We run training rooms where people who have lost a whole arm learn to steer an artificial one with a wireless EEG headset, before anything is fitted to their body.
We need a brain-controlled prosthetic arm that hangs on its own stand. Our own technicians will keep it running.

1. Ten a year, with small changes likely between units.
2. A left arm of adult size: 700 to 900 mm from shoulder to fingertip, with the shoulder 1,300 to 1,500 mm above the floor. The stand covers no more than 600 x 600 mm.
3. It lifts 0.5 kg in the hand at full reach, forwards and sideways.
4. From hanging, the arm rises forwards to level within 3 s and sideways to level within 10 s, and goes back 15 degrees. The forearm comes from nearly straight to level within 4 s. The hand turns from palm up to palm down. The wrist's bend is set once for each exercise and must then hold the load.
5. Each finger and the thumb move separately and close round objects of different shapes. Thumb and index finger pinch.
6. An emergency stop, placed clear of the arm, ends all driven motion. A raised, loaded arm must not fall when power is cut or the battery is empty.
7. The stand must not tip when the outstretched hand is driven down on a table.
8. A one-hour session without a mains lead. Nobody may be wired to the arm while it charges.
9. It takes commands from the headset's radio, and also from muscle electrodes with three leads.
10. Under 35 kg with the stand.
11. The arm comes off its stand and fits our test frames, which have a plain 16.5 mm hole for a horizontal M16 stud and may be drilled beside it.
12. Forearm and hand come off with hand tools in ten minutes.
13. Indoors, dry, 15 to 30 °C.
14. The maker is a prototype shop with machining, sheet work, welding, several kinds of printing and electronics assembly, and has suppliers for castings, mouldings, gears and coatings.

The designer's answer:

**1. What the joints must carry**

I budget 2.0 kg for the upper arm, 0.95 kg for the forearm and 0.3 kg for the hand, all to be weighed. With the arm level, the shoulder needs (2.0 x 0.15 + 0.95 x 0.44 + 0.3 x 0.675 + 0.5 x 0.665) x 9.81 = 12.3 N m. The same sum from the elbow gives 4.4 N m. The links are 290 mm from shoulder to elbow and 315 mm from elbow to wrist. With the hand, the reach is about 790 mm.

**2. A fast shoulder swing that still holds**

- A 3 N m gearmotor driving the joint directly is four times too weak.
- A self-locking worm gearmotor at 10 rpm, behind a 5:1 stage, gives 12 deg/s. It needs 7.5 s for 90 degrees, and the brief allows 3.
- I take a 60 rpm, 3 N m planetary gearmotor and a planetary stage with 12, 24 and 60 teeth of module 2. The motor rides in the carrier, so the stage gives 60/12 = 5:1. That makes 3 x 5 x 0.92 = 13.8 N m at about 58 deg/s, four fifths of the unloaded 72.
- A spring-applied brake on the motor holds 0.06 x 100 x 5 = 30 N m without power.

The ring gear is printed into the drum that houses the stage. At the 20 N m current limit each of the three planets passes 20 / (3 x 0.06) = 111 N. In a nylon tooth 12 mm wide that is about 111 / (12 x 2 x 0.3) = 15 MPa. Two 50 x 65 mm bearings, 50 mm apart, carry the hub.

**3. A slow side lift that locks itself**

Ten seconds allows a worm gearmotor. A planetary motor with its brake is 110 mm long before its shaft, and the upper arm is about 105 mm deep there. The worm box is 33 mm deep.

Its 12-tooth pinion climbs inside an arc cut from a 50-tooth ring: 3.5 x 50/12 x 0.95 = 13.8 N m, at 12 deg/s. The arc's closed ends are the hard stops. The 12 mm axle of 7075 aluminium sees 20,000 / 170 = 118 MPa when the swing stalls.

**4. An elbow that stays put**

A spur stage would need a second brake. A worm with a lead angle of atan(1.5/18) = 4.8 degrees holds once friction exceeds about 0.08. The price is efficiency, which I take as 0.3: 0.9 x 30 x 0.3 = 8.1 N m, at about 32 deg/s.

- The worm is hardened steel and the wheel phosphor bronze. An Oldham coupling takes up the offset between motor and worm.
- Three 5 mm dowels at 11 mm radius carry the torque into two ABS links. At 8.1 N m that is 245 N a dowel, or 5 MPa in each 5 mm link. When the swing drives the hand on to a table with the upper arm hanging and the forearm level, the locked elbow takes about 20 / cos 25° = 22 N m, and the links 13 MPa.
- The elbow is toed in by 25 degrees, so a level forearm points in front of the body.

**5. Finger drives in the forearm**

Even on its side, a standard servo covers 40 x 37 mm. Five need 7,400 mm² and the palm has about 5,500, so servos in the palm lose. Five sit in the forearm, in groups of two and three, and pull 0.8 mm braided lines.

- Each pulley winds at 10.9 mm radius. A stalled servo pulls 1.4 / 0.0109 = 128 N, and five pull 640 N.
- Two struts on the servo bed butt on the wrist housing and close this force past the thin cover: 320 / (6 x 13) = 4 MPa at their ends. Their slant adds bending: I estimate up to about 20 MPa, to be tested.
- In each finger the line's lever shrinks from 5.5 to 4.5 to 3.5 mm, so the knuckle closes first and the finger wraps. Torsion springs open it.
- Bare nylon is slippery, so pads of soft TPU are glued into fingertips and palm. Those in the fingertips lie flush, which leaves the pinch as it is.

**6. Tendons through a turning wrist**

The wrist shaft is hollow. Five 2 mm liners need a circle of 5.4 mm, and the bore is 6 mm. At the bending pivot the lines pass a slit on its axis, so their pull has almost no lever there.

A sixth servo turns the hand through 13 and 18 teeth. The 185 degrees of roll take 256 of its 270. The bend has no motor, since it is set once per exercise. Squeezed silicone washers hold an estimated 1.4 N m or more, and hand and load ask about 0.5.

**7. A stand that stays down**

The 500 x 15 mm steel base weighs 23.1 kg and resists with 227 N x 0.25 m = 57 N m. Driven on to a table at arm's length, the hand is pushed up with (20 + 12.3) / 0.665 = 49 N. At 0.88 m from the rear rim that is 43 N m. Sideways, the lift's 19 N m gives 47 N at 0.98 m, or 46 N m. The pole stands off centre, so that the base reaches out under the arm.

Near the plumb line below the shoulder the lever is short. With the hand 0.1 m to the side, the lift's full 19 N m would push it up with (19 + 1.8) / 0.1 = 208 N, or 86 N m at 0.415 m. Within 250 mm of that line the controller therefore halves the current limits of swing, lift and elbow, which leaves 47 N m. The arm itself needs at most 4.6 N m at the shoulder there.

With the arm out sideways, the hand is only about 0.1 m ahead of the swing's axis. A push of 57 / 0.98 = 58 N lifts the base. The arm's weight gives 2.3 N m of that, so the swing needs just 58 x 0.1 - 2.3 = 3.5 N m. While the lift stands above 45 degrees, the controller therefore keeps the swing on its brake. In other mixed postures a drive's lever can be short too, and the base can still lift.

The arm hangs from an M16 rod. A 6 mm dowel, 20 mm below it, takes the torque. A test frame needs that one extra hole and a dowel of its own.

**8. Power, stop and leads**

- An 11.1 V, 2.2 Ah pack sits behind the shoulder plate. A 6 V regulator feeds the servos.
- The rocker switch and the emergency stop are in series with the coils of two drive relays and with the brake. Either one cuts every drive and sets the brake.
- A single relay could weld shut and keep the drives live, so the contacts of the two are in series. At each start the controller closes each relay alone, and frees the drives only if the motor supply stays dead both times.
- One five-pin socket takes the electrodes or the charger, never both.
- A 16 mm conduit carries servo power and a serial line past the elbow. A second loom runs from the shoulder housing round its back into the upper arm.
- Potentiometers read swing, lift and elbow.

**Making ten a year**

- Curved shells, nylon gears, frames and hand: PA12 powder printing, which needs no tooling and lets a unit change. Bearing seats are bored and hinge holes reamed afterwards, because a print does not hold a fit.
- Yoke lid, battery strap, elbow links and wrist housing: ABS filament.
- Pads of fingertips and palm: soft TPU filament.
- Hub, axles, pins, worm and metal gears: turned, then milled, drilled or hobbed.
- Base, flange and lift sector: laser cut. The stand is welded and painted.
- Wheel and links: reamed in one clamping and kept as a marked set. The wheel's teeth are lapped by hand to fit the worm.
- Bought: three gearmotors, six servos, fourteen bearings, three potentiometers, coupling, battery, regulator and connectors.

**Assembly and service**

1. Weld and paint the stand. Weld the flange to the rod.
2. Build motor, sun, planets and spider on the hub, and push them through the drum. Screw on the yoke, then close the drum and the yoke.
3. Hang the shoulder on the stand.
4. Build shoulder plate, battery, controller board, regulator and elbow as one unit, and pin and nut it to the lift axle.
5. Lay in the looms, close the shells, and bolt the forearm socket to the links.
6. Glue the pads into fingertips and palm. String forearm and hand on the bench, plug them in, slide them on to the socket and close the lid.

To remove the forearm, take off the lid with its two screws, take out three more, slide the forearm off and pull two plugs. The leads have a loop that allows this. To free the arm, take the emergency stop's cable off the pole and remove cross bar, collar and M16 nut.

**Check against the brief**

1. Ten a year, with changes: met, no moulds or dies.
2. Size: met. Reach about 790 mm, shoulder at 1,400 mm, base 500 mm. The emergency stop lies beside it on its cable.
3. 0.5 kg at full reach: to be tested. The sums give 13.8 against 12.3 N m, but a margin of 12% rests on estimated masses and gear losses.
4. Motion: met by calculation. Forwards 1.6 s, sideways 7.5 s, elbow 2.7 s, back 20 degrees, roll 185 degrees. The times are for 12 V. At the pack's 11.1 V, sideways takes 90 / (14.4 x 11.1 / 12 - 2.4) = 8.2 s, and at 9.5 V the full 10 s, so the controller must end the session above that. Wrist friction to be tested.
5. Grip and pinch: to be tested. The TPU pads on fingertips and palm are to be tried in the same test.
6. Stop and holding: the swing is met, 30 against 12.3 N m. The worms' holding is to be tested. If the elbow creeps, its worm needs a flatter lead or its motor a brake. The hand may let go of its load when power is cut. A short elastic cord of 2 mm, supplied loose, therefore runs from an eye in the wrist plate to a loop round the load and catches it. It may hinder some grips. The stop works through two relays in series, so one welded contact does not defeat it.
7. Tipping: met at arm's length when the swing lowers the hand in front or the lift lowers it at the side, 46 against 57 N m. Not met in mixed postures that give a drive a short lever: there the base can lift. With the hand almost below the shoulder, within about 75 mm of the plumb line, it can lift even at the halved current limits. How far the stand then tilts has to be tested. The miss stays open until the controller limits each drive's downward push by the hand's lever in every posture.
8. One hour: the pack's 24 Wh allow 24 W. Two relays and the brake, logic and a closed hand take 5.4 + 2.2 + 6 = 14 W and leave 10 W for moving. To be tested. Separation from the charger: met.
9. Headset and electrodes: both inputs are provided; signal quality to be tested.
10. Mass: met, 30 kg against 35: base 23.1, arm 3.3, pole and shoulder about 4.
11. M16 mounting: met for frames at least 5 mm thick. Thinner ones need a spacer, because the thread starts 5 mm from the flange.
12. Forearm off in ten minutes: five screws and two plugs, to be timed.
13. Indoors and dry: met. The joints have no seals beyond those of their bearings. 15 to 30 °C: not shown yet. In a room at 30 °C the closed hand's 6 W must not bring the servos to 65 °C, where the controller stops them; that rise has to be measured.

Other weak spots:
- The elbow stops at 93 degrees, so the hand does not reach the face.
- The 20 mm pole is strong enough, since the base lifts at no more than 57,000 / 597 = 95 MPa in its foot and S235 yields at 235, but it is limber. With the arm out sideways, 20 N m bends its top by 20,000 x 1,358² / (2 x 210,000 x 5,968) = 15 mm.
- The elbow wheel depends on hand lapping.

design.py (build123d, millimetres) builds the pieces and their assembly, and ends with product, the parts list, where each made piece names the folder of its shop programs. Its other words: bodies: what moves as one, the first standing still; joins: how the copies of a body hold; joints: a tree, each at 0 in the pose drawn; holds_by: the pair that keeps a setting, or hand, or load; flexible: thin and springy; couples: gears, screws, belts and cables; springs: their two ends; cables: drawn only; order: each copy with the way it comes from, and how far; show: about six seconds of the product at work; beside: lies by the product; planet: wheels on a carrier; yearly: how many are made in a year; spec: the ratings, loads, sizes and flows of such a product; drives: what moves each axis; tools: tool points with their payload; tolerances: datums, sizes and fits that matter, by piece. Part 1 of 5:

FILE: design.py
"""Brain-controlled, printed prosthetic left arm on its stand."""

import math
from functools import cache

from build123d import *


# Skeleton
HEIGHT = 1400  # floor to shoulder axis
ARM_Y = -44  # the upper arm hangs in front of the shoulder axis
UPPER_ARM = 290
FOREARM = 315
TOE_IN = 25  # the elbow is turned toward the body
ELBOW_AHEAD = 14  # of the upper arm's centre line
ELBOW_DROP = 18  # below the forearm's centre line
ELBOW_BEND = 77
CURL = 4

# Stand; x runs along the rod from the side lift axis
BASE_D, BASE_T, BASE_HOLE, BASE_POLE = 500, 15, 20.3, (-100, 35)  # stays down when the swing drive stalls against a table; the arm reaches out over it
BASE_BREAK = 0.5  # of both edges of its rim
POLE_X, POLE_D = -168, 20
POLE_WALL, POLE_FOOT = 3, 2
HEAD_W, HEAD_DEEP, HEAD_UP, HEAD_DOWN, HEAD_HOLE = 22, 30, 15, 40, 16.5
ROD_D, ROD_PITCH, ROD_END, ROD_THREAD = 16, 2, -153, (-280, -162)
TIP_D, TIP_END = 8, -316
COLLAR_D, COLLAR_L, COLLAR_BORE, COLLAR_HOLE = 20, 18, 16.2, 6.1
BAR_X, BAR_LEAN, BAR_D, BAR_POINT, BAR_UP, BAR_DOWN = -233, 20, 6.5, 4, 63, 26
BAR_THREAD = 6  # the bar screws through the rod, and comes out to take the arm off its stand
FLANGE_D, FLANGE_T, FLANGE_SCREW_R, FLANGE_BORE, FLANGE_DOWEL_HOLE, WELD_CHAMFER = 90, 6, 35, 16.25, 6.1, 22
DOWEL_D, DOWEL_L, DOWEL_R = 6, 20, 20  # reacts the shoulder torque
STATION_AT, STATION_W, STATION_H, STATION_GLAND, STATION_ENTRY = (-480, -120), 68, 53, 27, 13.5  # emergency stop on its cable, clear of the arm
STATION_COLLAR, STATION_HEAD, STATION_TOP, STATION_TRAVEL = (29.5, 11), (40, 19), 92, 5

# Screws in printed plastic
PILOT, SMALL_PILOT = 2.3, 1.7  # for tapping screws 2.9 and 2.2
INSERT_D, INSERT_L = 5, 6  # the hole of a heat-set M4 insert, whose knurl stands out beyond it and melts into the wall
M2_FREE, TAPPING_FREE, M3_FREE, M4_FREE, M5_FREE = 2.5, 3.2, 3.4, 4.5, 5.5
M3_COARSE = 3.6  # ISO 273, coarse: printed holes that meet drilled ones
M3_SINK, M4_SINK, M5_SINK = 6.8, 9.1, 11.3

# Ball bearings: bore, outside, width
B6810, B6901, B6801, B608, B698, B6802, B6800, B6803 = (50, 65, 7), (12, 24, 6), (12, 21, 5), (8, 22, 7), (8, 19, 6), (15, 24, 5), (10, 19, 5), (17, 26, 5)
SEAT_GRIP, PRINTED_GRIP, NYLON_GRIP, BOND_GAP = 0.01, 0.08, 0.04, 0.04  # a bearing on a metal shaft, in its housing and on the nylon shaft; a pinion on its shaft
PLANET_GRIP = 0.006  # k5, for the planets' small bearings
PIN_PRESS, DOWEL_PRESS, LOCATING_DOWEL = 0.04, 0.02, 4  # a turned pin and a dowel in their reamed holes
YOKE_DOWEL_HOLE = 4.05  # a slip fit on the hub's two dowels, whose distance strays by 0.03

# Drives as sold
MOTOR_D, MOTOR_CAN, MOTOR_BOSS, MOTOR_PCD, MOTOR_DEEP, MOTOR_OUT = 36, 57, 22, 28, 7, 20
SWING_GEARBOX, ELBOW_GEARBOX = 39.5, 33
BRAKE_D, BRAKE_L, MOTOR_TAG_R = 26, 14, 15.5
SHAFT_D, SHAFT_FLAT = 8, 3  # the flat, from the axis
COUPLING_D, COUPLING_L, COUPLING_HUB, COUPLING_TONGUE = 19, 22, 7, (5, 3)  # Oldham coupling, for shafts that are up to 0.5 out of line
WORM_BOX, WORM_BOX_END, WORM_CAN, WORM_OUT = (58, 40, 33), 18, (31.5, 52), 15
WORM_BOX_HOLES = [(x, y) for x in (-35, 13) for y in (-15, 15)]
SERVO_L, SERVO_W, SERVO_EARS, SERVO_EAR_T, SERVO_UP, SERVO_DOWN, SERVO_AXIS = 40.4, 20, 54.5, 2.5, 10, 26.7, 10.1
SERVO_HOLES = [(x, y) for x in (-34.85, 14.65) for y in (-5, 5)]
SERVO_SLEEVE, SERVO_LEAD_Z = (3, 4, 3), 4 - SERVO_DOWN  # where the lead leaves the case
HORN_Z, HORN_T, HORN_D, HORN_HUB, HORN_PCD, HORN_STUD = 14.5, 2, 20, 8.8, 14, 5  # aluminium disc horn for a spline of 25 teeth, with four M3
POT_D, POT_SUNK, POT_EAR_T, POT_EAR_R, POT_BORE, POT_FLAT = 20, 3, 1.5, 15, 6, 1.5  # in the middle of the potentiometer's track, its flat faces +x
STUB_R, STUB_FLAT = POT_BORE / 2 - 0.025, POT_FLAT - 0.03  # of a shaft that turns a potentiometer
BATTERY, BATTERY_PAD = (56, 19, 67), (44, 2, 60)
REGULATOR, REGULATOR_LUG = (32, 14, 48), 28.5

# Drum and shoulder swing
DRUM_X = (-145, -59)
DRUM_RIM_R, DRUM_WAIST_R, DRUM_LIP_R, DRUM_WALL = 70, 60, 62.5, 2.5
DRUM_BEAD_X, DRUM_BEAD_R = (-98, -83), 1  # two rings round its waist
END_PLATE_T, DRUM_SCREW_R = 6, 66
DRUM_RIB_L = 44
SWING_RANGE, OVERRUN = (-20, 90), 5  # the hard stops of the shoulder lie this far beyond its ranges
SWING_LUG_R, SWING_LUG_HALF, SWING_LUG_H = (45, 51), 10, 6  # a lug on the yoke, in a groove of the drum
SWING_BEARINGS = (-116, -66)
MODULE, PINION_TEETH, PINION_SHIFT, PLANET_TEETH, RING_TEETH = 2, 12, 0.3, 24, 60
FACE, PINION_HUB, PINION_PLAY, BACKLASH = 12, 6, 0.1, 0.3
PLANET_R = MODULE * (PINION_TEETH + PLANET_TEETH) / 2
GEAR_X = -136.5
HUB_X, HUB_FLANGE_D, HUB_FLANGE_T, HUB_BORE, HUB_SHOULDER_D = (-124, -56), 86, 6, 37, 54
HUB_WAIST_D, HUB_WAIST_X, HUB_WINDOW_D, HUB_WINDOW_R = 44, (-107, -71), 12, 34
SWING_MOTOR_X = -117.5
HUB_SCREW_R, HUB_SCREW_ANGLES = 21.75, (-26, 0, 26, 154, 180, 206)
SPIDER_X, SPIDER_T, PLANET_COLLAR = -141, 4, 11

# Yoke and side lift; y runs to the rear
YOKE_R, YOKE_Y, YOKE_X, YOKE_WALL, YOKE_FLOOR, YOKE_END, LID_T = 59, (-27, 29), -57.5, 3, 6, 9.5, 4
YOKE_RELIEF = 6  # its underside rises toward the drum, so that shell and battery are still clear at the lift's lower stop
LID_SCREWS = [(-52.5, -40), (-52.5, 40), (-8, -54), (-8, 54), (36, -40), (36, 40)]
SECTOR_TEETH, LIFT_RANGE, SECTOR_T, SECTOR_TIP_R = 50, 90, 8, 48.8
SECTOR_R, SECTOR_ANGLES, SECTOR_SCREW_R = (17.5, 57), (-129, 39), 49.5
LIFT_CENTRES = MODULE * (SECTOR_TEETH - PINION_TEETH) / 2
LIFT_BEARINGS = (-27, 23)
PLATE_Y, DISC_R, PLATE_W, PLATE_DOWN, PLATE_BOSS_Y = (-36, -28), 56, 76, 126, -56  # all but the disc's edge
PLATE_RIB_X, PLATE_RIB_Y = (21, 26), -66
AXLE_COLLAR, AXLE_COLLAR_T, AXLE_STEP, AXLE_THREAD, AXLE_NOSE = 22, 2, 15, 10, -70
AXLE_PIN_D, AXLE_PIN_L, AXLE_PIN_Y = 3, 24, -46  # keys the axle to the arm, for its nut and its potentiometer

# Upper arm. Rows: depth below the shoulder axis, half width, rear and front y, fullness
DOME_R, LEDGE, SHELL_WALL = 46, 12, 2.3
UPPER_ROWS = [(LEDGE, 47, 2, -94, 2.2), (22, 48, 4, -97, 2.2), (45, 50, 6, -99, 2.3), (80, 51.5, 8, -100, 2.3), (115, 51, 7, -99, 2.3), (145, 49, 5, -96, 2.3),
              (170, 45.5, 2, -91, 2.2), (200, 41.5, -1, -85, 2.2), (217, 39.5, -2, -81, 2.2), (224, 38.5, -3, -79, 2.2), (228, 36, -5, -77, 2.2)]
SHELL_SCREWS = [(-91, -50, 38, 47.5, 51), (-200, -45, 32, 37.5, 41)]  # z, y, and x of frame, tongue and head
RAIL_X, RAIL_Y, RAIL_TOP, WEB_Y = 26.8, -62, -75, -58
RAIL_BOLTS = [(x, z) for x in (-32.5, 32.5) for z in (-81, -120)]  # above and below the shells' inserts
BATTERY_TOP, STRAP_Z, STRAP_W, STRAP_T, STRAP_SCREW_X = -60.5, -100, 16, 2.5, 34.5
CONTROLLER, CONTROLLER_Y, CONTROLLER_Z, BOARD_T = (56, 120), -74, -83, 1.6
CONTROLLER_POSTS = [(x, y) for x in (-23.5, 23.5) for y in (-41, 55)]
REGULATOR_Y, REGULATOR_Z = -61, -187  # on posts, with air all round
VENT_W, VENT_PITCH, VENT_L, VENT_Z, FLOOR_VENT_Y = 3, 7, 22, (-78, -204), -74
SWITCH_Z, SWITCH_R, PANEL_T = -158, 47, 2
PORT_Z, PORT_R = -182, 47.5  # takes the muscle electrodes or the charger, never both
PORT_BOSS = (22, 8)  # lifts its nut clear of the shell, for a spanner
CONDUIT_D, CONDUIT_BEND, CONDUIT_CORNER, CONDUIT_ENDS = 16, 32, (76, 0, -427), ((45, -4, -112), (87, 31, -50))  # the second end is on the forearm
CONDUIT_HUMP = 3  # of its lower run
CUFF_D, CUFF_L = 18, 30  # tape round its end at the forearm
CONDUIT_BORE = 12.5  # passes the plugs

# Elbow; x forward, y outward, z up from its axis
KNUCKLE_TOP, KNUCKLE_FLANGE_R, KNUCKLE_FLANGE_T, KNUCKLE_BOTTOM = 60, 29, 7, -42
CHEEK_Y, CHEEK_R, WORM_TUBE_R = (11.5, 20.5), 22, 14.5
SHELF_T = 6
KNUCKLE_BOLTS, KNUCKLE_DOWELS = [(7, 0), (-17, -19), (-17, 19)], [(2, -16), (2, 16)]
STOP_BOLT, STOP_SLEEVE = (19, 46), 8
ELBOW_RANGE, ELBOW_STOPS, HEEL_X, HEEL_Z = (3, 93), (1, 95), -18, (-14, -24)
WORM_MODULE, WORM_D, WORM_L, WHEEL_TEETH, WHEEL_FACE, WHEEL_HUB = 1.5, 18, 22, 30, 12, 12
HOBBED_PLAY, THROAT_DEPTH = 0.06, 0.1  # the wheel's flanks are lapped hollow, to the worm's own shape
WORM_X = -(WORM_D + WORM_MODULE * WHEEL_TEETH) / 2
WORM_NECK, WORM_COLLAR, WORM_COLLAR_Z, WORM_HEAD_Z = 12, 17, 21, 24  # the head bearing stands on the collar
SLEEVE_Z, SLEEVE_BORE = WORM_HEAD_Z + B6802[2], 21  # a sleeve leads the worm's upward thrust from that bearing to the shelf
COUPLING_Z = KNUCKLE_TOP + SHELF_T - MOTOR_OUT + COUPLING_HUB - COUPLING_L / 2
WORM_FOOT = KNUCKLE_BOTTOM + 2
TAIL_D, TAIL_L, TAIL_IN = 6, 75, 10  # threaded rod of class 10.9
LINK_T, LINK_HUB_R = 5, 16
PEG_D, PEG_R, PEG_L, WHEEL_HOLE_D, WHEEL_HOLE_R = 5, 11, 20, 9, 12  # dowels through wheel and links
LINK_BOLTS = [(57, 50), (36, -14)]  # from the forearm's centre line
ELBOW_BEARING_Y = 13

# Forearm. Rows: x from the elbow, half width, bottom, top, fullness
SOCKET_ROWS = [(26, 21, -28, 12, 2.4), (32, 27, -31, 22, 2.3), (40, 34, -34, 30, 2.2), (50, 40, -39, 38, 2.2), (62, 45, -43, 43, 2.2), (80, 47, -45, 45, 2.2), (100, 47.5, -46, 46, 2.2), (124, 47.5, -46, 46, 2.2)]
BAND_ROWS = [(111, 51.5, -48.5, 48.5, 2.5), (116, 53.5, -50, 50, 2.6), (125, 54, -50.5, 50.5, 2.6), (150, 53, -49.5, 49.5, 2.6), (174, 53.5, -50, 50, 2.7), (181, 52.5, -49, 49, 2.7)]
BAND_BEADS = [(113.6, 53.7, 50.2, 2.6), (178.4, 53.6, 50.1, 2.7)]  # a rim at each edge of the band: x, half width, half height, fullness
BEAD_PROFILE = [(-2.2, 0), (-1.2, 0.7), (0, 0.9), (1.2, 0.7), (2.2, 0)]
TAPER_ROWS = [(172, 50, -46.5, 46.5, 2.7), (184, 49, -45.5, 45.5, 2.7), (213, 43, -39.5, 39.5, 3.1), (235, 38.5, -34, 34, 3.5), (256, 35, -29.5, 29.5, 4), (275, 32.5, -26, 26, 4.5), (294, 31, -23.5, 23.5, 5)]
COVER_SPLIT, COVER_SEAM = 4, 0.5  # the seam stays open, so that the lid seats on the wrist housing
COVER_SCREW_X, COVER_SCREW_ANGLES, COVER_BOSS_L = 118, (90, 205, 270, 335), 10
SERVO_ROWS = {"rear": (95, 7), "front": (151, -2)}  # x of the outputs, z of the ears
BED_Z, BED_T, BED_PAD = -35, 3, 4.5
BED_FEET = [(x, y) for x in (130, 185.3) for y in (-10, 10)]  # under the bed's walls
BED_FLOAT = 0.6  # in the holes of the feet, so that the struts seat first
# A truss on each side of the bed runs on as a strut and butts on the wrist housing: the tendons' pull, 640 N with all servos stalled, closes through these and not through the cover
TRUSS_Y, STRUT_Y, STRUT_Z, TRUSS_TOP = (31.5, 35), (13.5, 19.5), (-6, 7), (12, 20)
STRUT_SCREW_X, STRUT_FOOT = 251, 3.5
AIR_SLOT_L, AIR_SLOTS = 32, [(x, a) for x, angles in ((152, (155, 163, 171, 238, 246, 254, 262, 270, 278, 286)), (214, (153, 162, 243, 252, 261, 270, 279))) for a in angles]  # x and angle: air goes in under the servos and out of the lid
THERMISTOR, THERMISTOR_X = (3.6, 0.5, 25), 160  # between the middle finger's servo and the thumb's, where it is hottest
GUIDE_X, GUIDE_T, GUIDE_FOOT, GUIDE_SCREWS = 189, 6, -21, [(-10.5, -7), (10.5, -7)]
GROOVE_R, GROOVE_Z, LEAD_SLOT = 10.5, 19, 4.6  # the groove of a pulley, over the servo's ears
KNOT_D, KNOT_R, KNOT_HOLE = 4, 6.3, 1.5  # a pocket in the pulley, for a stopper knot of 3 mm
CORD_D, CHANNEL_D, LINER_D = 0.8, 1.8, 2  # a tendon, its way through the hand, and its PTFE liner
LINER_SEAT, LINER_SOCKET, CORD_EYE = LINER_D + 0.6, 1.5, 1.5  # a liner's bore, its depth behind the guide's middle, and the tendon's hole in its floor
SERVO_BOARD, SERVO_BOARD_HOLES, SERVO_BOARD_AT = (60, 38), 48, (161, 37, -4)  # under the lid

# Wrist
WRIST_MODULE, WRIST_PINION_TEETH, WRIST_WHEEL_TEETH, WRIST_SHIFT, WRIST_FACE = 1.25, 13, 18, 0.15, 10
WRIST_SERVO_X, WRIST_GEAR_X, WRIST_BEARINGS = 224.5, 246, (257, 288.5)
WRIST_SERVO_Z = -math.sqrt((WRIST_MODULE * (WRIST_PINION_TEETH + WRIST_WHEEL_TEETH) / 2) ** 2 - SERVO_AXIS**2)
WRIST_HOUSING_H, WRIST_SCREWS = 19, [(268, -1), (282, -1), (274, 1)]
WRIST_ARM_Y, WRIST_ARM_Z = (21.7, 28.5), (WRIST_SERVO_Z - 9, WRIST_SERVO_Z + 9)  # the housing's arms, for its servo and the bed's struts
WRIST_SEAT_D, WRIST_FLAT, WRIST_BORE, WRIST_CLIP_GROOVE = 13, 5.5, 6, 12.4
WRIST_RANGE = (-5, 180)  # from palm up, past thumb up, to palm down
SLIT_X, SLIT_W, SLIT_H, SLIT_R = -2, 12, 2.4, 6  # leads the tendons through the pivot, so that their pull doesn't bend the wrist
WRIST_PLATE_X, WRIST_PLATE = (294.5, 301), (60, 45, 10)
BARREL_R, BARREL_Y, WASHER_T, LUG_R, LUG_T, CAP_D = 12, 22.5, 2.5, 13.5, 6, 21
# With the caps seated, each soft washer is squeezed by a sixth and presses with 90 to 190 N: the bend holds 1.4 to 2.9 N m, where hand and payload ask 0.45
WASHER_FREE, CAP_SOCKET = 3, 5
JOURNAL_D, JOURNAL_FLAT = 14, 5.5  # the flat keeps a cap from turning its screw loose
WRIST_BEND, WRIST_TOOTH_X, WRIST_TOOTH_Y, WRIST_TOOTH_Z = 30, (9, 15), (11.5, 17.5), (-2, 2)  # teeth on the palm end the bend
LUG_Y = BARREL_Y + WASHER_T

# Hand; x from the wrist pivot, y toward the thumb, z out of the palm. Rows: x, y0, y1, z0, z1, fullness
PALM_ROWS = [(14, -29, 30, -14, 6, 4), (24, -29, 31, -16, 5, 4), (40, -32, 33, -17, 4, 4), (58, -36, 34, -17, 4, 4), (72, -39, 37, -17, 4, 4), (78, -42, 39, -16, 6, 4), (85, -45, 42, -15, 6, 4), (91, -45, 43, -13, 4, 4)]
PALM_ROOM = [(24, -19), (78, -33), (78, 30), (50, 24), (24, 19)]
PALM_ROOM_Z, PALM_SCREWS = (-12.5, -1.5), [(30, -17.5), (47, 21), (71, -2)]
PALM_SLOT, PALM_SLOT_H, PALM_SLOT_TILT = [(13, 6.5), (27, 15)], 4.4, 6.5  # takes the tendons in, and points at the wrist's pivot
KNUCKLE_Z = -5
SECTION_X, SECTION_Y = 83, -2.5  # ring and little finger stand on a section of their own
TENON_Y, TENON_W, TENON_Z, TENON_PLAY = -19, 7.5, (-10, 0), 0.4  # through the palm's front wall
TANG_Z, TANG_SCREW_X = (-8, -4.5), (68, 74.5)  # the tenon's tang is screwed on under the cover, so that the section comes off and frees the inner knuckle pins
FINGERS = {"little": (96, -39, -6, 16), "ring": (102, -15, -5, 10), "middle": (100, 9.5, -1, 15), "index": (101, 35, 13, 22)}  # x, y, spread, cup
THUMB_ROOT, THUMB_KNUCKLE, THUMB_HEADING, THUMB_SET_BACK = (17, 16, 3), (53, 69, 10), 40, 24
THUMB_RISE, THUMB_ROLL, WEB_RISE = 5, 45, 15  # the thumb closes up and across the palm, to the tip of the index finger
# Segment rows: x from the pin, half width, back, palm side
PROXIMAL_L, PROXIMAL_ROWS = 36, [(-9, 8, -8, 8), (2, 8.2, -8, 8), (10, 7.9, -7.8, 7.8), (22, 8.6, -8.4, 8.8), (30, 8.3, -8, 8), (44, 8, -8, 8)]
MIDDLE_L, MIDDLE_ROWS = 25, [(-9, 8, -8, 8), (2, 8.2, -8, 8), (11, 7.3, -7.6, 7.4), (19, 7.9, -8, 8), (33, 7.8, -8, 8)]
DISTAL_ROWS = [(-9, 8, -8, 8), (2, 8.1, -8, 8), (10, 7.2, -7.4, 7.2), (16.5, 7.2, -7, 7.3), (20.5, 6, -5.6, 6), (22.9, 3.6, -3.2, 3.6), (23.5, 1.6, -1.4, 1.6)]
THUMB_L, THUMB_ROWS = 40, [(-9, 8.2, -11, 8), (2, 8.4, -12, 8), (12, 8.2, -9, 7.8), (28, 8.6, -8.4, 8.8), (36, 8.3, -8, 8), (49, 8, -8, 8)]
THUMB_TIP_ROWS = [(-9, 8, -8, 8), (2, 8.2, -8, 8), (12, 7.6, -7.2, 7), (21, 7.6, -6.6, 7), (26, 6.2, -5.4, 5.2), (30, 3.6, -3.4, 2.6), (31, 1.6, -2, 0.8)]
CHEEK_END_R, TONGUE_R, TONGUE_W, HINGE_PLAY = 8, 6, 8, 0.4
DIMPLE_D, DIMPLE_X, DIMPLE_Z = 3.6, -14, 2
# From knuckle to tip the tendon's arm shrinks and the return spring stiffens, so that the knuckle closes first and the finger wraps
TENDON_ARMS, SPRING_DS, SPRING_PRELOADS = (5.5, 4.5, 3.5), (7.5, 6.5, 5.5), (55, 55, 40)
SPRING_WIRE, SPRING_TURNS, SPRING_PITCH, SPRING_LEG, SPRING_SLOT, SPRING_HOLE = 0.6, 5, 0.62, 10, 4, 1
PIN_D, PIN_L, PIN_HEAD, PIN_HEAD_Y, PIN_GRIP, PIN_FREE = 3, 14.3, (5.5, 1.2), 6.8, 0.05, 3.25
TIP_PAD = [(-14.5, 4.5), (-5, 3.5), (-1.7, 0), (2, 0)]  # the floor under a fingertip's pad: x from the end of the tip, and z
PALM_PAD = (38, 71), (-7.5, 10.5), (1.5, 5.5)  # x, y and z, in the hollow of the palm

X, Y, Z = Vector(1, 0, 0), Vector(0, 1, 0), Vector(0, 0, 1)
CUT, UP, SIDES = Mode.SUBTRACT, (Align.CENTER, Align.CENTER, Align.MIN), (-1, 1)


def at(x, y, z, way=Z, flat=None):
    """A place whose z points along way; a screw set there has its head on that side."""
    return Plane((x, y, z), x_dir=flat or (Y if abs(way.X) > 0.9 else X - way * way.X), z_dir=way).location


def polar(r, angle):
    return r * math.cos(math.radians(angle)), r * math.sin(math.radians(angle))


def oval(half_w, half_h, n, angle):
    """The point of a full oval that lies at this angle."""
    c, s = polar(1, angle)
    return polar((abs(c / half_w) ** n + abs(s / half_h) ** n) ** (-1 / n), angle)


# Frames of the links
SHOULDER = Pos(0, 0, HEIGHT)
ALONG_ROD = Rot(0, 90, 0)  # z along the rod, x down
ELBOW_IN_ARM = Pos(0, ARM_Y, -UPPER_ARM) * Rot(0, 0, -90 - TOE_IN) * Pos(ELBOW_AHEAD, 0, 0)
SWING = SHOULDER * ALONG_ROD
ELBOW = SHOULDER * ELBOW_IN_ARM
LINK = ELBOW * Rot(0, 90 - ELBOW_BEND, 0)
FORE = LINK * Pos(0, 0, ELBOW_DROP)
HAND = FORE * Pos(FOREARM, 0, 0)
BEND = Rot(0, -CURL, 0)
KNUCKLES = {name: Pos(x, y, KNUCKLE_Z) * Rot(0, 0, spread) * Rot(0, -cup, 0) for name, (x, y, spread, cup) in FINGERS.items()}
KNUCKLES["thumb"] = Pos(*THUMB_KNUCKLE) * Rot(0, 0, THUMB_HEADING) * Rot(0, -THUMB_RISE, 0) * Rot(THUMB_ROLL, 0, 0)
THUMB_HINGE = Pos(THUMB_L, 0, 0) * Rot(0, THUMB_SET_BACK, 0)
PHALANGES = {name: [first := HAND * KNUCKLES[name] * BEND, second := first * Pos(PROXIMAL_L, 0, 0) * BEND, second * Pos(MIDDLE_L, 0, 0) * BEND] for name in FINGERS}
PHALANGES["thumb"] = [first := HAND * KNUCKLES["thumb"] * BEND, first * THUMB_HINGE * BEND]

# Places that two pieces share
FLANGE_X = DRUM_X[0] - END_PLATE_T - FLANGE_T
FLANGE_HOLES = [polar(FLANGE_SCREW_R, a) for a in range(45, 360, 90)]
FLANGE_SCREWS = [at(x, y, DRUM_X[0]) for x, y in FLANGE_HOLES]
DRUM_SCREWS = [at(*polar(DRUM_SCREW_R, a + 22.5), DRUM_X[0] - END_PLATE_T, -Z) for a in range(0, 360, 45)]
PLANET_ANGLES = (0, 120, 240)
PLANET_SEAT_X = GEAR_X + (FACE - B698[2]) / 2
PLANET_SCREWS = [at(*polar(PLANET_R, a), SPIDER_X, -Z) for a in PLANET_ANGLES]
MOTOR_HOLES = [polar(MOTOR_PCD / 2, a) for a in range(45, 360, 90)]
HUB_SCREWS = [ALONG_ROD * at(*polar(HUB_SCREW_R, a), YOKE_X + YOKE_END) for a in HUB_SCREW_ANGLES]
HUB_DOWELS = [at(0, side * HUB_SCREW_R, HUB_X[1]) for side in SIDES]
LID_Y = YOKE_Y[1] + LID_T
SECTOR_Y = (YOKE_Y[0], YOKE_Y[0] + SECTOR_T)
SECTOR_HOLES = [polar(SECTOR_SCREW_R, a) for a in (SECTOR_ANGLES[0] + 8, SECTOR_ANGLES[1] - 8)]
SWING_POT = at(0, 0, DRUM_X[0], Z, -X)
LIFT_POT = at(0, LID_Y + POT_EAR_T, 0, -Y, Z)
ELBOW_POT = at(0, -CHEEK_Y[1] - 2 * POT_EAR_T, 0, Y, Z)
LIFT_MOTOR = at(0, PLATE_Y[0], -LIFT_CENTRES, Y, Z)
ELBOW_MOTOR = at(WORM_X, 0, KNUCKLE_TOP + SHELF_T, -Z, Y)
SHELF_Z = KNUCKLE_TOP - UPPER_ARM
CONTROLLER_PLACE = at(0, CONTROLLER_Y, CONTROLLER_Z, -Y)
PANEL = Vector(-1, 1, 0).normalized()  # switch and socket face the pole, behind the arm
SWITCH, PORT = [at(PANEL.X * r, ARM_Y + PANEL.Y * r, z, PANEL) for r, z in ((SWITCH_R, SWITCH_Z), (PORT_R, PORT_Z))]
BATTERY_Y = PLATE_Y[1] + BATTERY_PAD[1]
UPPER_GLAND = at(*CONDUIT_ENDS[0], (Vector(CONDUIT_CORNER) - CONDUIT_ENDS[0]).normalized())
LOWER_GLAND = at(*CONDUIT_ENDS[1], ((FORE.inverse() * SHOULDER * Pos(CONDUIT_CORNER)).position - CONDUIT_ENDS[1]).normalized())
STAGGER = SERVO_L - 2 * SERVO_AXIS
SERVOS = {"index": at(SERVO_ROWS["rear"][0], 12.5, SERVO_ROWS["rear"][1], Z, -X), "ring": at(SERVO_ROWS["rear"][0], -12.5, SERVO_ROWS["rear"][1], Z, -X),
          "thumb": at(SERVO_ROWS["front"][0], 21, SERVO_ROWS["front"][1], Z, -X), "little": at(SERVO_ROWS["front"][0], -21, SERVO_ROWS["front"][1], Z, -X),
          "middle": at(SERVO_ROWS["front"][0] + STAGGER, 0, SERVO_ROWS["front"][1], Z, X)}
WRIST_SERVO = at(WRIST_SERVO_X, SERVO_AXIS, WRIST_SERVO_Z, X, Y)
WRIST_MESH = math.degrees(math.atan2(WRIST_SERVO_Z, SERVO_AXIS))
SERVO_BOARD_PLACE = at(*SERVO_BOARD_AT, Y, -X)
GUIDE_PLACE = at(GUIDE_X, 0, 0, X, Y)
COVER_SCREWS = [at(COVER_SCREW_X, *oval(50.5, 48, 2.4, a), Vector(0, *polar(1, a))) for a in COVER_SCREW_ANGLES]
BED_SCREWS = [at(x, y, BED_Z - BED_PAD, -Z) for x, y in BED_FEET]
STRUT_SCREWS = [at(STRUT_SCREW_X, side * sum(WRIST_ARM_Y) / 2, WRIST_ARM_Z[1] + STRUT_FOOT) for side in SIDES]
THERMISTOR_PLACE = at(THERMISTOR_X, (SERVO_W + THERMISTOR[1]) / 2, SERVO_ROWS["front"][1] - SERVO_DOWN - 2)
HOUSING_SCREWS = [at(x, 0, side * (WRIST_HOUSING_H + 3), Z * side) for x, side in WRIST_SCREWS]
DIGITS = ("little", "ring", "middle", "index", "thumb")
LANES = {name: k - 2 for k, name in enumerate(DIGITS)}  # the order of the tendons across the wrist


def pot_screws(pot, flipped):
    return [pot * at(0, y, 0 if flipped else POT_EAR_T, -Z if flipped else Z) for y in (-POT_EAR_R, POT_EAR_R)]


def flexor_start(name):
    """Where a digit's tendon leaves the outer side of its pulley."""
    servo, r = SERVOS[name].position, GROOVE_R + CORD_D / 2
    out, ahead = polar(r, math.degrees(math.atan2(abs(servo.Y) + r, WRIST_GEAR_X - servo.X)))
    return servo + Vector(ahead, math.copysign(out, servo.Y), GROOVE_Z)


def guide_hole(name):
    """Seen from above, a tendon runs straight from its pulley to the wrist; the guide only turns it down."""
    start = flexor_start(name)
    return start.Y * (WRIST_GEAR_X - GUIDE_X - GUIDE_T / 2) / (WRIST_GEAR_X - start.X), start.Z


def channel_z(grade):
    """A tendon bears on the palm's side of its channel."""
    return TENDON_ARMS[grade] - (CHANNEL_D - CORD_D) / 2


def palm_channel(name):
    """From the room in the palm to the knuckle: the two ends of a tendon's channel."""
    knuckle = (KNUCKLES[name] * Pos(-CHEEK_END_R + 1, 0, channel_z(0))).position
    return Vector(33, 15, -5) if name == "thumb" else Vector(PALM_ROOM[1][0] - 2, FINGERS[name][1] * 0.75, KNUCKLE_Z + 1), knuckle


# Features
def boss(d, length, *places):
    with Locations(*places):
        Cylinder(d / 2, length, align=UP)


def bore(d, depth, *places, above=0):
    """Holes that go down from these places, and start this far above them."""
    with Locations(*[place * Pos(0, 0, -depth) for place in places]):
        Cylinder(d / 2, depth + above, align=UP, mode=CUT)


def sink(head, *places):
    """Countersinks of 90 degrees."""
    with Locations(*[place * Pos(0, 0, -head / 2) for place in places]):
        Cone(0, head / 2 + 0.5, head / 2 + 0.5, align=UP, mode=CUT)


def seat(size, place, shoulder, through, mouth=None):
    """A bearing seat with a lead-in, and the hole behind its shoulder."""
    bore(size[1] - PRINTED_GRIP, size[2], place)
    bore(shoulder, through, place)
    with Locations(place * Pos(0, 0, -0.5)):
        Cone((size[1] - PRINTED_GRIP) / 2, (mouth or size[1] + 1) / 2, 0.5, align=UP, mode=CUT)


def channel(d, *runs):
    """Straight holes, each from a start to an end."""
    ways = [(Vector(start), Vector(end) - Vector(start)) for start, end in runs]
    add([Solid.make_cylinder(d / 2, way.length, Plane(start, z_dir=way)) for start, way in ways], mode=CUT)


def block(x, y, z, mode=Mode.ADD):
    with Locations((sum(x) / 2, sum(y) / 2, sum(z) / 2)):
        Box(abs(x[1] - x[0]), abs(y[1] - y[0]), abs(z[1] - z[0]), mode=mode)


def outline(*corners):
    with BuildSketch() as sketch:
        with BuildLine():
            Polyline(*corners, close=True)
        make_face()
    return sketch.sketch


def turned(*corners, mode=Mode.ADD):
    """Revolves a profile of (radius, z) about z."""
    revolve(Plane.XZ * outline(*corners), Axis.Z, mode=mode)


def across(sketch, y, mode=Mode.ADD):
    """Extrudes a sketch of (x, z) from y[0] to y[1]."""
    extrude(Plane.XZ.offset(-y[0]) * sketch, y[1] - y[0], dir=Y, mode=mode)


def upward(sketch, z, mode=Mode.ADD):
    extrude(Plane.XY.offset(z[0]) * sketch, z[1] - z[0], dir=Z, mode=mode)


def fan(radii, angles):
    """A part of a ring."""
    with BuildSketch() as sketch:
        with BuildLine():
            for r in radii:
                CenterArc((0, 0), r, angles[0], angles[1] - angles[0])
            for angle in angles:
                Line(*[polar(r, angle) for r in radii])
        make_face()
    return sketch.sketch


def slot(start, end, width):
    with BuildSketch() as sketch:
        SlotCenterPoint(tuple((a + b) / 2 for a, b in zip(start, end)), end, width)
    return sketch.sketch


def d_section(d, flat):
    with BuildSketch() as sketch:
        Circle(d / 2)
        with Locations((flat + d / 2, 0)):
            Rectangle(d, d, mode=CUT)
    return sketch.sketch


def involute(teeth, module, shift, root, tip, play, turn=0):
    """A 20 degree spur outline with a tooth at the angle turn; play thins each tooth."""
    pitch, pressure = teeth * module / 2, math.radians(20)
    base = pitch * math.cos(pressure)
    unwound = lambda r: math.tan(math.acos(base / r)) - math.acos(base / r)
    half = lambda r: math.degrees((module * (math.pi / 2 + 2 * shift * math.tan(pressure)) - play) / (2 * pitch) + unwound(pitch) - unwound(max(r, base)))
    radii = [root + (tip - root) * k / 5 for k in range(6)]
    with BuildSketch() as sketch:
        with BuildLine():
            for middle in (turn + 360 * k / teeth for k in range(teeth)):
                Spline(*[polar(r, middle - half(r)) for r in radii])
                Line(polar(tip, middle - half(tip)), polar(tip, middle + half(tip)))
                Spline(*[polar(r, middle + half(r)) for r in reversed(radii)])
                Line(polar(root, middle + half(root)), polar(root, middle + 360 / teeth - half(root)))
        make_face()
    return sketch.sketch


def spur(teeth, module, shift, play, turn=0):
    return involute(teeth, module, shift, module * (teeth / 2 - 1.25 + shift), module * (teeth / 2 + 1 + shift), play, turn)


def ring_room(teeth, shift, tip, turn):
    """What is cut out of an inner gear."""
    return involute(teeth, MODULE, shift, tip, MODULE * (teeth / 2 + 1.25 + shift), -BACKLASH, turn)


def even(rows, count):
    """Rows at even steps, on curves that pass through the given ones and never overshoot them."""
    steps = [math.hypot(b[0] - a[0], max(abs(v - u) for u, v in zip(a[1:5], b[1:5]))) for a, b in zip(rows, rows[1:])]
    rates = [[(v - u) / h for u, v in zip(a, b)] for a, b, h in zip(rows, rows[1:], steps)]
    slopes = [rates[0], *([2 * p * q / (p + q) if p * q > 0 else 0 for p, q in zip(a, b)] for a, b in zip(rates, rates[1:])), rates[-1]]
    for i in range(count):
        s, k = i * sum(steps) / (count - 1), 0
        while k < len(steps) - 1 and s > steps[k]:
            s, k = s - steps[k], k + 1
        t, h = s / steps[k], steps[k]
        yield [(1 + 2 * t) * (1 - t) ** 2 * a + t * (1 - t) ** 2 * h * p + t * t * (3 - 2 * t) * b + t * t * (t - 1) * h * q for a, b, p, q in zip(rows[k], rows[k + 1], slopes[k], slopes[k + 1])]


def body(rows, wall=0, plane=Plane.XY, count=16):
    """A smooth solid along x through rows of (x, y0, y1, z0, z1, fullness); with wall, the room inside it."""
    wires = []
    for x, y0, y1, z0, z1, n in even(rows, count):
        unit = [oval(1, 1, n, a - 100) for a in range(0, 360, 15)]
        points = [plane.from_local_coords((x, (y0 + y1) / 2 + u * ((y1 - y0) / 2 - wall), (z0 + z1) / 2 + v * ((z1 - z0) / 2 - wall))) for u, v in unit]
        wires.append(Wire([Edge.make_spline(points, periodic=True, parameters=list(range(len(points) + 1)))]))
    return Solid.make_loft(wires)


def mirrored(rows):
    return [(x, -w, w, z0, z1, n) for x, w, z0, z1, n in rows]


def opened(rows, start=1, end=1):
    """The same rows with their ends moved outward, for a room that runs past an open end."""
    return [(rows[0][0] - start, *rows[0][1:]), *rows[1:-1], (rows[-1][0] + end, *rows[-1][1:])]


# Stand
def make_base():
    with BuildPart() as base:
        Cylinder(BASE_D / 2, BASE_T, align=UP)
        chamfer(base.edges().filter_by(GeomType.CIRCLE), BASE_BREAK)
        with Locations(BASE_POLE):
            Hole(BASE_HOLE / 2)
    return base.part


POLE_L = HEIGHT - HEAD_DOWN - POLE_FOOT
HEAD_ROD, HEAD_DOWEL = at(HEAD_W / 2, 0, 0, X), at(HEAD_W / 2, 0, -DOWEL_R, X)


def make_pole():
    with BuildPart() as pole:
        Cylinder(POLE_D / 2, POLE_L, align=UP)
        Hole(POLE_D / 2 - POLE_WALL)
    return pole.part


def make_pole_head():
    with BuildPart() as head:
        block((-HEAD_W / 2, HEAD_W / 2), (-HEAD_DEEP / 2, HEAD_DEEP / 2), (-HEAD_DOWN, HEAD_UP))
        bore(HEAD_HOLE, HEAD_W, HEAD_ROD)
        bore(DOWEL_D, HEAD_W, HEAD_DOWEL)
    return head.part


ROD_PROFILE = [(TIP_D / 2 - 0.5, TIP_END), (TIP_D / 2, TIP_END + 0.5), (TIP_D / 2, ROD_THREAD[0]), (ROD_D / 2 - 1.5, ROD_THREAD[0]), (ROD_D / 2, ROD_THREAD[0] + 1.5)]


def make_mount_rod():
    with BuildPart() as rod:
        turned((0, TIP_END), *ROD_PROFILE, (ROD_D / 2, ROD_END), (0, ROD_END))
        bore(BAR_THREAD, ROD_D, at(ROD_D / 2, 0, BAR_X, X))  # M6
    return rod.part


def make_mount_flange():
    with BuildPart() as flange:
        Cylinder(FLANGE_D / 2, FLANGE_T, align=UP)
        Hole(FLANGE_BORE / 2)
        sink(WELD_CHAMFER, at(0, 0, 0, -Z))  # filled by the weld, and dressed flush
        with Locations((DOWEL_R, 0)):
            Hole(FLANGE_DOWEL_HOLE / 2)
        with Locations(*FLANGE_HOLES):
            Hole(2.5)  # M5
    return flange.part


COLLAR_PROFILE = [(COLLAR_D / 2 - 0.5, COLLAR_L / 2), (COLLAR_D / 2, COLLAR_L / 2 - 0.5)]


def make_rod_collar():
    inner, outer, half = COLLAR_BORE / 2, COLLAR_D / 2, COLLAR_L / 2
    with BuildPart() as collar:
        turned((inner, half), *COLLAR_PROFILE, (outer, -half), (inner, -half))
        bore(COLLAR_HOLE, COLLAR_D, at(outer, 0, 0, X))
    return collar.part


BAR_PROFILE = [(1, -BAR_DOWN), (BAR_POINT / 2, -COLLAR_D / 2), (BAR_THREAD / 2, 2 - COLLAR_D / 2), (BAR_THREAD / 2, COLLAR_D / 2), (BAR_D / 2, COLLAR_D / 2), (BAR_D / 2, BAR_UP)]


def make_cross_bar():
    with BuildPart() as bar:
        turned((0, -BAR_DOWN), *BAR_PROFILE, (0, BAR_UP))
    return bar.part


# Shoulder swing: a planetary stage in the drum, whose large rim is the ring gear
def make_drum():
    (left, right), rim, waist, lip, inner = DRUM_X, DRUM_RIM_R, DRUM_WAIST_R, DRUM_LIP_R, DRUM_WAIST_R - DRUM_WALL
    gear_end, tube = GEAR_X + FACE + 1, B6810[1] / 2 + 4
    with BuildPart() as drum:
        with BuildSketch(Plane.XZ):
            with BuildLine():
                Polyline((lip - 1, -76), (lip, -74.5), (lip, -71), (lip - 0.8, -70.2), (lip, -69.4), (lip, right - 1.5), (lip - 1.5, right), (0, right), (0, left), (rim, left), (rim, -132))
                Spline((rim, -132), (66, -122), (waist + 1, -111), (waist, -97), (waist + 0.3, -84), (lip - 1, -76), tangents=[(0, 1), (0.25, 1)])
            make_face()
        revolve(axis=Axis.Z)
        with Locations(*[(0, 0, x) for x in DRUM_BEAD_X]):
            Torus(waist, DRUM_BEAD_R)
        turned((0, left), (62, left), (62, GEAR_X - 2), (inner, GEAR_X - 2), (inner, gear_end), (62, gear_end), (inner + 0.5, -109), (inner, -100), (inner, right - 3), (tube, right - 3), (tube, SWING_BEARINGS[0]), (0, SWING_BEARINGS[0]), mode=CUT)
        with Locations((0, 0, right - 2)):
            with PolarLocations((tube + inner) / 2, 6):
                Box(inner - tube + 2, 2, DRUM_RIB_L, align=(Align.CENTER, Align.CENTER, Align.MAX))
        stops = (180 - SWING_RANGE[1] - OVERRUN - SWING_LUG_HALF, 180 - SWING_RANGE[0] + OVERRUN + SWING_LUG_HALF)
        floor = YOKE_X - SWING_LUG_H - 0.5
        upward(fan((SWING_LUG_R[0] - 2.5, SWING_LUG_R[1] + 2.5), (stops[0] - 8, stops[1] + 8)), (floor - 1.5, right))
        upward(fan((SWING_LUG_R[0] - 0.5, SWING_LUG_R[1] + 0.5), stops), (floor, right), CUT)
        bore(2 * tube - 6, SWING_BEARINGS[1] - SWING_BEARINGS[0] - B6810[2] - 6, at(0, 0, SWING_BEARINGS[1] - 3))
        seat(B6810, at(0, 0, SWING_BEARINGS[0], -Z), 62, right - SWING_BEARINGS[0])
        seat(B6810, at(0, 0, right), 62, 10)
        bore(PILOT, END_PLATE_T + 11, *DRUM_SCREWS)
        block((-rim - 1, -60), (-1.5, 1.5), (left, left + 2.5), CUT)  # way for the potentiometer's lead
        upward(ring_room(RING_TEETH, -PINION_SHIFT, 58, 180 / RING_TEETH), (GEAR_X - 3, gear_end), CUT)
    return drum.part


def make_end_plate():
    inner, outer = DRUM_X[0], DRUM_X[0] - END_PLATE_T
    with BuildPart() as plate:
        turned((0, outer), (DRUM_RIM_R - 1, outer), (DRUM_RIM_R, outer + 1), (DRUM_RIM_R, inner), (61.8, inner), (61.8, inner + 1.5), (61.3, inner + 2), (58.5, inner + 2), (58.5, inner), (0, inner))
        block((-63, -57), (-1.5, 1.5), (inner, inner + 3), CUT)
        bore(POT_D + 0.5, POT_SUNK + 0.2, SWING_POT)
        bore(SMALL_PILOT, POT_EAR_T + END_PLATE_T, *pot_screws(SWING_POT, False))
        bore(M5_FREE, END_PLATE_T, *FLANGE_SCREWS)
        sink(M5_SINK, *FLANGE_SCREWS)
        bore(TAPPING_FREE, END_PLATE_T, *DRUM_SCREWS)
    return plate.part


HUB_SEAT_R = (B6810[0] + SEAT_GRIP) / 2
HUB_OUTSIDE = [(HUB_SEAT_R - 0.5, HUB_X[1]), (HUB_SEAT_R, HUB_X[1] - 0.5), (HUB_SEAT_R, SWING_BEARINGS[0]), (HUB_SHOULDER_D / 2, SWING_BEARINGS[0]),
               (HUB_SHOULDER_D / 2, HUB_X[0] + HUB_FLANGE_T), (HUB_FLANGE_D / 2, HUB_X[0] + HUB_FLANGE_T)]
HUB_INSIDE = [(HUB_BORE / 2 + 0.5, HUB_X[1]), (HUB_BORE / 2, HUB_X[1] - 0.5), (HUB_BORE / 2, SWING_MOTOR_X), (MOTOR_BOSS / 2 + 0.05, SWING_MOTOR_X), (MOTOR_BOSS / 2 + 0.05, SWING_MOTOR_X - 3), (8, SWING_MOTOR_X - 3), (8, HUB_X[0])]
HUB_TAP_DEPTH, HUB_DRILL_DEPTH, HUB_DOWEL_L = 9.5, 12, 16
HUB_MOTOR_SCREWS = [at(x, y, HUB_X[0], -Z) for x, y in MOTOR_HOLES]
HUB_PLANET_HOLES = [at(*polar(PLANET_R, a), HUB_X[0], -Z) for a in PLANET_ANGLES]
HUB_WINDOWS = [at(*polar(HUB_WINDOW_R, a + turn), HUB_X[0], -Z) for a in PLANET_ANGLES for turn in (32, 60, 88)]
HUB_YOKE_HOLES = [at(*polar(HUB_SCREW_R, a), HUB_X[1]) for a in HUB_SCREW_ANGLES]


def make_shoulder_hub():
    with BuildPart() as hub:
        turned(*HUB_OUTSIDE, (HUB_FLANGE_D / 2, HUB_X[0]), *reversed(HUB_INSIDE))
        turned(*[(HUB_WAIST_D / 2, x) for x in HUB_WAIST_X], *[(HUB_SEAT_R + 1, x) for x in reversed(HUB_WAIST_X)], mode=CUT)
        bore(M3_FREE, SWING_MOTOR_X - HUB_X[0], *HUB_MOTOR_SCREWS)
        sink(M3_SINK, *HUB_MOTOR_SCREWS)
        bore(B698[0], HUB_FLANGE_T, *HUB_PLANET_HOLES)
        bore(HUB_WINDOW_D, HUB_FLANGE_T, *HUB_WINDOWS)
        bore(LOCATING_DOWEL - DOWEL_PRESS, HUB_DOWEL_L / 2, *HUB_DOWELS)
        bore(LOCATING_DOWEL - 0.2, HUB_DOWEL_L / 2 + 1, *HUB_DOWELS)
        bore(3, HUB_TAP_DEPTH, *HUB_YOKE_HOLES)  # M3
        bore(2.5, HUB_DRILL_DEPTH, *HUB_YOKE_HOLES)
    return hub.part


PINION_BORE = (SHAFT_D + BOND_GAP, SHAFT_FLAT + BOND_GAP / 2)
PINION_HUB_PROFILE = [(B6801[0] / 2 - 0.4, -PINION_HUB), ((B6801[0] + SEAT_GRIP) / 2, 0.4 - PINION_HUB), ((B6801[0] + SEAT_GRIP) / 2, 0)]


def make_sun():
    with BuildPart() as sun:
        upward(spur(PINION_TEETH, MODULE, PINION_SHIFT, PINION_PLAY), (0, FACE))
        upward(d_section(*PINION_BORE), (0, FACE), CUT)
    return sun.part


def make_pinion():
    """Of the side lift: the sun's teeth, on a hub for its bearing."""
    with BuildPart() as pinion:
        add(make_sun())
        turned((0, 0), *reversed(PINION_HUB_PROFILE), (0, -PINION_HUB))
        upward(d_section(*PINION_BORE), (-PINION_HUB, 0), CUT)
    return pinion.part


PLANET_SEAT = (*B698[:2], PLANET_SEAT_X - GEAR_X + B698[2])


def make_planet():
    with BuildPart() as planet:
        upward(spur(PLANET_TEETH, MODULE, -PINION_SHIFT, BACKLASH, 180 / PLANET_TEETH), (0, FACE))
        seat(PLANET_SEAT, at(0, 0, 0, -Z), 16.5, FACE)
        with PolarLocations(14.5, 8):
            Hole(2.5)
    return planet.part


PLANET_PIN_X, PLANET_PIN_BORE, PLANET_PIN_TAPPED = (SPIDER_X + SPIDER_T + 0.2, HUB_X[0] + HUB_FLANGE_T - 0.5), 3.3, 8

PLANET_PIN_NOSE = [(B698[0] / 2 - 0.4, PLANET_PIN_X[0]), ((B698[0] + PLANET_GRIP) / 2, PLANET_PIN_X[0] + 0.4), ((B698[0] + PLANET_GRIP) / 2, PLANET_SEAT_X + B698[2]), (PLANET_COLLAR / 2, PLANET_SEAT_X + B698[2])]
PLANET_PIN_FOOT = [(B698[0] / 2 - 0.4, PLANET_PIN_X[1]), ((B698[0] + PIN_PRESS) / 2, PLANET_PIN_X[1] - 0.4), ((B698[0] + PIN_PRESS) / 2, HUB_X[0]), (PLANET_COLLAR / 2, HUB_X[0])]


def make_planet_pin():
    """Pressed into the hub up to its collar; its nose carries the planet's bearing and locates the spider."""
    with BuildPart() as pin:
        turned((0, PLANET_PIN_X[0]), *PLANET_PIN_NOSE, *reversed(PLANET_PIN_FOOT), (0, PLANET_PIN_X[1]))
        bore(PLANET_PIN_BORE, PLANET_PIN_X[1] - PLANET_PIN_X[0], at(0, 0, PLANET_PIN_X[1]))
        bore(4, PLANET_PIN_TAPPED, at(0, 0, PLANET_PIN_X[0], -Z))  # M4
    return pin.part


SPIDER_STUB_X = DRUM_X[0] - POT_SUNK + 0.5


def make_spider():
    """Ties the planets' pins together and turns the potentiometer. It goes on with its flat up when the arm hangs, which is the middle of the track."""
    face = SPIDER_X + SPIDER_T
    pins = [at(*polar(PLANET_R, a), face) for a in PLANET_ANGLES]
    with BuildPart() as spider:
        with BuildSketch(Plane.XY.offset(SPIDER_X)):
            Circle(14)
            with PolarLocations(PLANET_R / 2, len(PLANET_ANGLES)):
                SlotCenterToCenter(PLANET_R, 14)
        extrude(amount=SPIDER_T)
        boss(PLANET_COLLAR, PLANET_SEAT_X - face, *pins)
        bore(B698[0] + 0.2, 0, *pins, above=PLANET_SEAT_X - face)
        bore(SHAFT_D + 2, 1.2, at(0, 0, face))  # clears the motor's shaft
        upward(Rot(0, 0, 180) * d_section(2 * STUB_R, STUB_FLAT), (SPIDER_STUB_X, SPIDER_X))
        turned((STUB_R - 0.5, SPIDER_STUB_X), (STUB_R + 1, SPIDER_STUB_X), (STUB_R + 1, SPIDER_STUB_X + 1.5), mode=CUT)
        bore(M4_FREE, SPIDER_T, *PLANET_SCREWS)
        sink(M4_SINK, *PLANET_SCREWS)
    return spider.part


# Side lift: an aluminium inner gear sector lies in the yoke's front, in which the upper arm's pinion climbs
def yoke_outline(inset=0, end=0):
    with BuildSketch() as sketch:
        with BuildLine():
            r, left = YOKE_R - inset, YOKE_X + end
            x, z = polar(r, -90 - YOKE_RELIEF)
            Polyline((0, r), (left, r), (left, z + (x - left) * math.tan(math.radians(YOKE_RELIEF))), (x, z))
            ThreePointArc((x, z), (r, 0), (0, r))
        make_face()
        fillet(sketch.vertices().group_by(Axis.X)[0], 5)
    return sketch.sketch


def sector_slot(teeth=True):
    """The pinion's way, with teeth on its outer side or clear of them; its ends are the hard stops."""
    reach, start, end = MODULE * (PINION_TEETH / 2 + 1 + PINION_SHIFT), -90 - OVERRUN, LIFT_RANGE - 90 + OVERRUN
    with BuildSketch() as way:
        add(fan((LIFT_CENTRES - reach - 0.6, LIFT_CENTRES + reach + 1), (start - 13.5, end + 14)))
        if teeth:
            add(ring_room(SECTOR_TEETH, PINION_SHIFT, SECTOR_TIP_R, -90), mode=Mode.INTERSECT)
        with Locations(polar(LIFT_CENTRES - 2, start - 2), polar(LIFT_CENTRES - 2, end + 2)):
            Circle(reach - (1 if teeth else 0.5))
    return way.sketch


def make_lift_sector():
    with BuildPart() as sector:
        with BuildSketch():
            add(fan(SECTOR_R, SECTOR_ANGLES))
            add(sector_slot(), mode=CUT)
        extrude(amount=SECTOR_T)
        with Locations(*SECTOR_HOLES):
            Hole(1.5)  # M3
    return sector.part


POT_LEAD_ENTRY, SECTOR_SCREWS = at(-12, 15, YOKE_R), [at(x, YOKE_Y[0] + FACE + 0.5, z, Y) for x, z in SECTOR_HOLES]


def make_shoulder_yoke():
    (front, rear), gear_end = YOKE_Y, YOKE_Y[0] + FACE + 0.5
    with BuildPart() as yoke:
        across(yoke_outline(), YOKE_Y)
        chamfer(yoke.faces().sort_by(Axis.Y)[0].edges(), 1)
        across(yoke_outline(YOKE_WALL, YOKE_END), (gear_end, rear), CUT)
        across(yoke_outline(YOKE_R - 44, YOKE_END), (front + YOKE_FLOOR, gear_end), CUT)
        with BuildSketch() as corners:
            add(yoke_outline(YOKE_WALL, 5))
            Rectangle(2 * YOKE_R, 62, mode=CUT)
        across(corners.sketch, (gear_end, rear - 13), CUT)
        block((YOKE_X + YOKE_END + 4, -4), (front + YOKE_FLOOR, gear_end), (40, YOKE_R - YOKE_WALL), CUT)
        boss(B6901[1] + 10, B6901[2] + 2, at(0, front, 0, Y))
        seat(B6901, at(0, front, 0, -Y), 21, 10)
        for x, z in LID_SCREWS[2:]:
            boss(8, rear - gear_end, at(x, gear_end, z, Y))
        bore(PILOT, 11, *[at(x, rear, z, Y) for x, z in LID_SCREWS])
        with Locations(at(SWING_BEARINGS[1] + B6810[2], 0, 0, X)):
            Cone(HUB_SHOULDER_D / 2 - 0.2, HUB_SHOULDER_D / 2 + 1.3, YOKE_X - DRUM_X[1], align=UP)  # bears on the inner ring
        block((DRUM_X[1] - 1, YOKE_X), (front - 3, front + 1), (-20, 20), CUT)
        extrude(ALONG_ROD * Pos(0, 0, YOKE_X) * fan(SWING_LUG_R, (180 - SWING_LUG_HALF, 180 + SWING_LUG_HALF)), SWING_LUG_H, dir=-X)
        bore(B6810[0] + 0.6, 4, at(HUB_X[1], 0, 0, X))  # clears the hub's end; the dowels locate
        bore(HUB_BORE, 12, at(YOKE_X + YOKE_END, 0, 0, X))
        bore(M3_COARSE, YOKE_END, *HUB_SCREWS)
        bore(YOKE_DOWEL_HOLE, 0, *[ALONG_ROD * place for place in HUB_DOWELS], above=YOKE_END)
        bore(7.4, 20, *[place * Pos(0, 0, YOKE_R - YOKE_X - YOKE_END + 1) for place in HUB_SCREWS])  # for screw and driver
        boss(13, 4, POT_LEAD_ENTRY * Pos(0, 0, -1))
        bore(9.5, 8, POT_LEAD_ENTRY, above=3)
        across(fan((SECTOR_R[0] - 0.2, SECTOR_R[1] + 0.1), (SECTOR_ANGLES[0] - 0.1, SECTOR_ANGLES[1] + 0.1)), SECTOR_Y, CUT)
        across(sector_slot(teeth=False), (front, gear_end), CUT)
        bore(M3_FREE, FACE, *SECTOR_SCREWS)
    return yoke.part


LOOM_EXIT = (22, 34)  # x, z in the lid


def make_yoke_lid():
    with BuildPart() as lid:
        across(yoke_outline(), (YOKE_Y[1], LID_Y))
        chamfer(lid.faces().sort_by(Axis.Y)[-1].edges(), 1.5)
        across(yoke_outline(YOKE_WALL + 0.2, YOKE_END + 0.2), (YOKE_Y[1] - 2, YOKE_Y[1]))
        across(yoke_outline(YOKE_WALL + 2.5, YOKE_END + 2.5), (YOKE_Y[1] - 2, YOKE_Y[1]), CUT)
        bore(9, 2, *[at(x, YOKE_Y[1], z, Y) for x, z in LID_SCREWS[2:]])
        boss(B6901[1] + 12, YOKE_Y[1] - LIFT_BEARINGS[1] + 2, at(0, LIFT_BEARINGS[1] - 2, 0, Y))
        seat((*B6901[:2], LID_Y - LIFT_BEARINGS[1]), at(0, LID_Y, 0, Y), 21, 14)
        bore(TAPPING_FREE, LID_T, *[at(x, LID_Y, z, Y) for x, z in LID_SCREWS])
        bore(SMALL_PILOT, 8, *pot_screws(LIFT_POT, True))
        across(slot(LOOM_EXIT, (LOOM_EXIT[0], YOKE_R), 7), (YOKE_Y[1] - 2, LID_Y), CUT)  # the leads are laid in from the edge
    return lid.part


AXLE_R, CLIP_Y, CLIP_SLOT, CLIP_GROOVE = (B6901[0] + SEAT_GRIP) / 2, LIFT_BEARINGS[1] + B6901[2], 1.1, 11.5
AXLE_END, AXLE_FLAT = LID_Y + POT_SUNK + POT_EAR_T, 5
AXLE_REAR = [(STUB_R - 0.3, AXLE_END), (STUB_R, AXLE_END - 0.3), (STUB_R, LID_Y - 1), (AXLE_R - 0.4, LID_Y - 1), (AXLE_R, LID_Y - 1.4), (AXLE_R, LIFT_BEARINGS[0]),
             (AXLE_STEP / 2, LIFT_BEARINGS[0]), (AXLE_STEP / 2, PLATE_Y[1]), (AXLE_COLLAR / 2, PLATE_Y[1])]
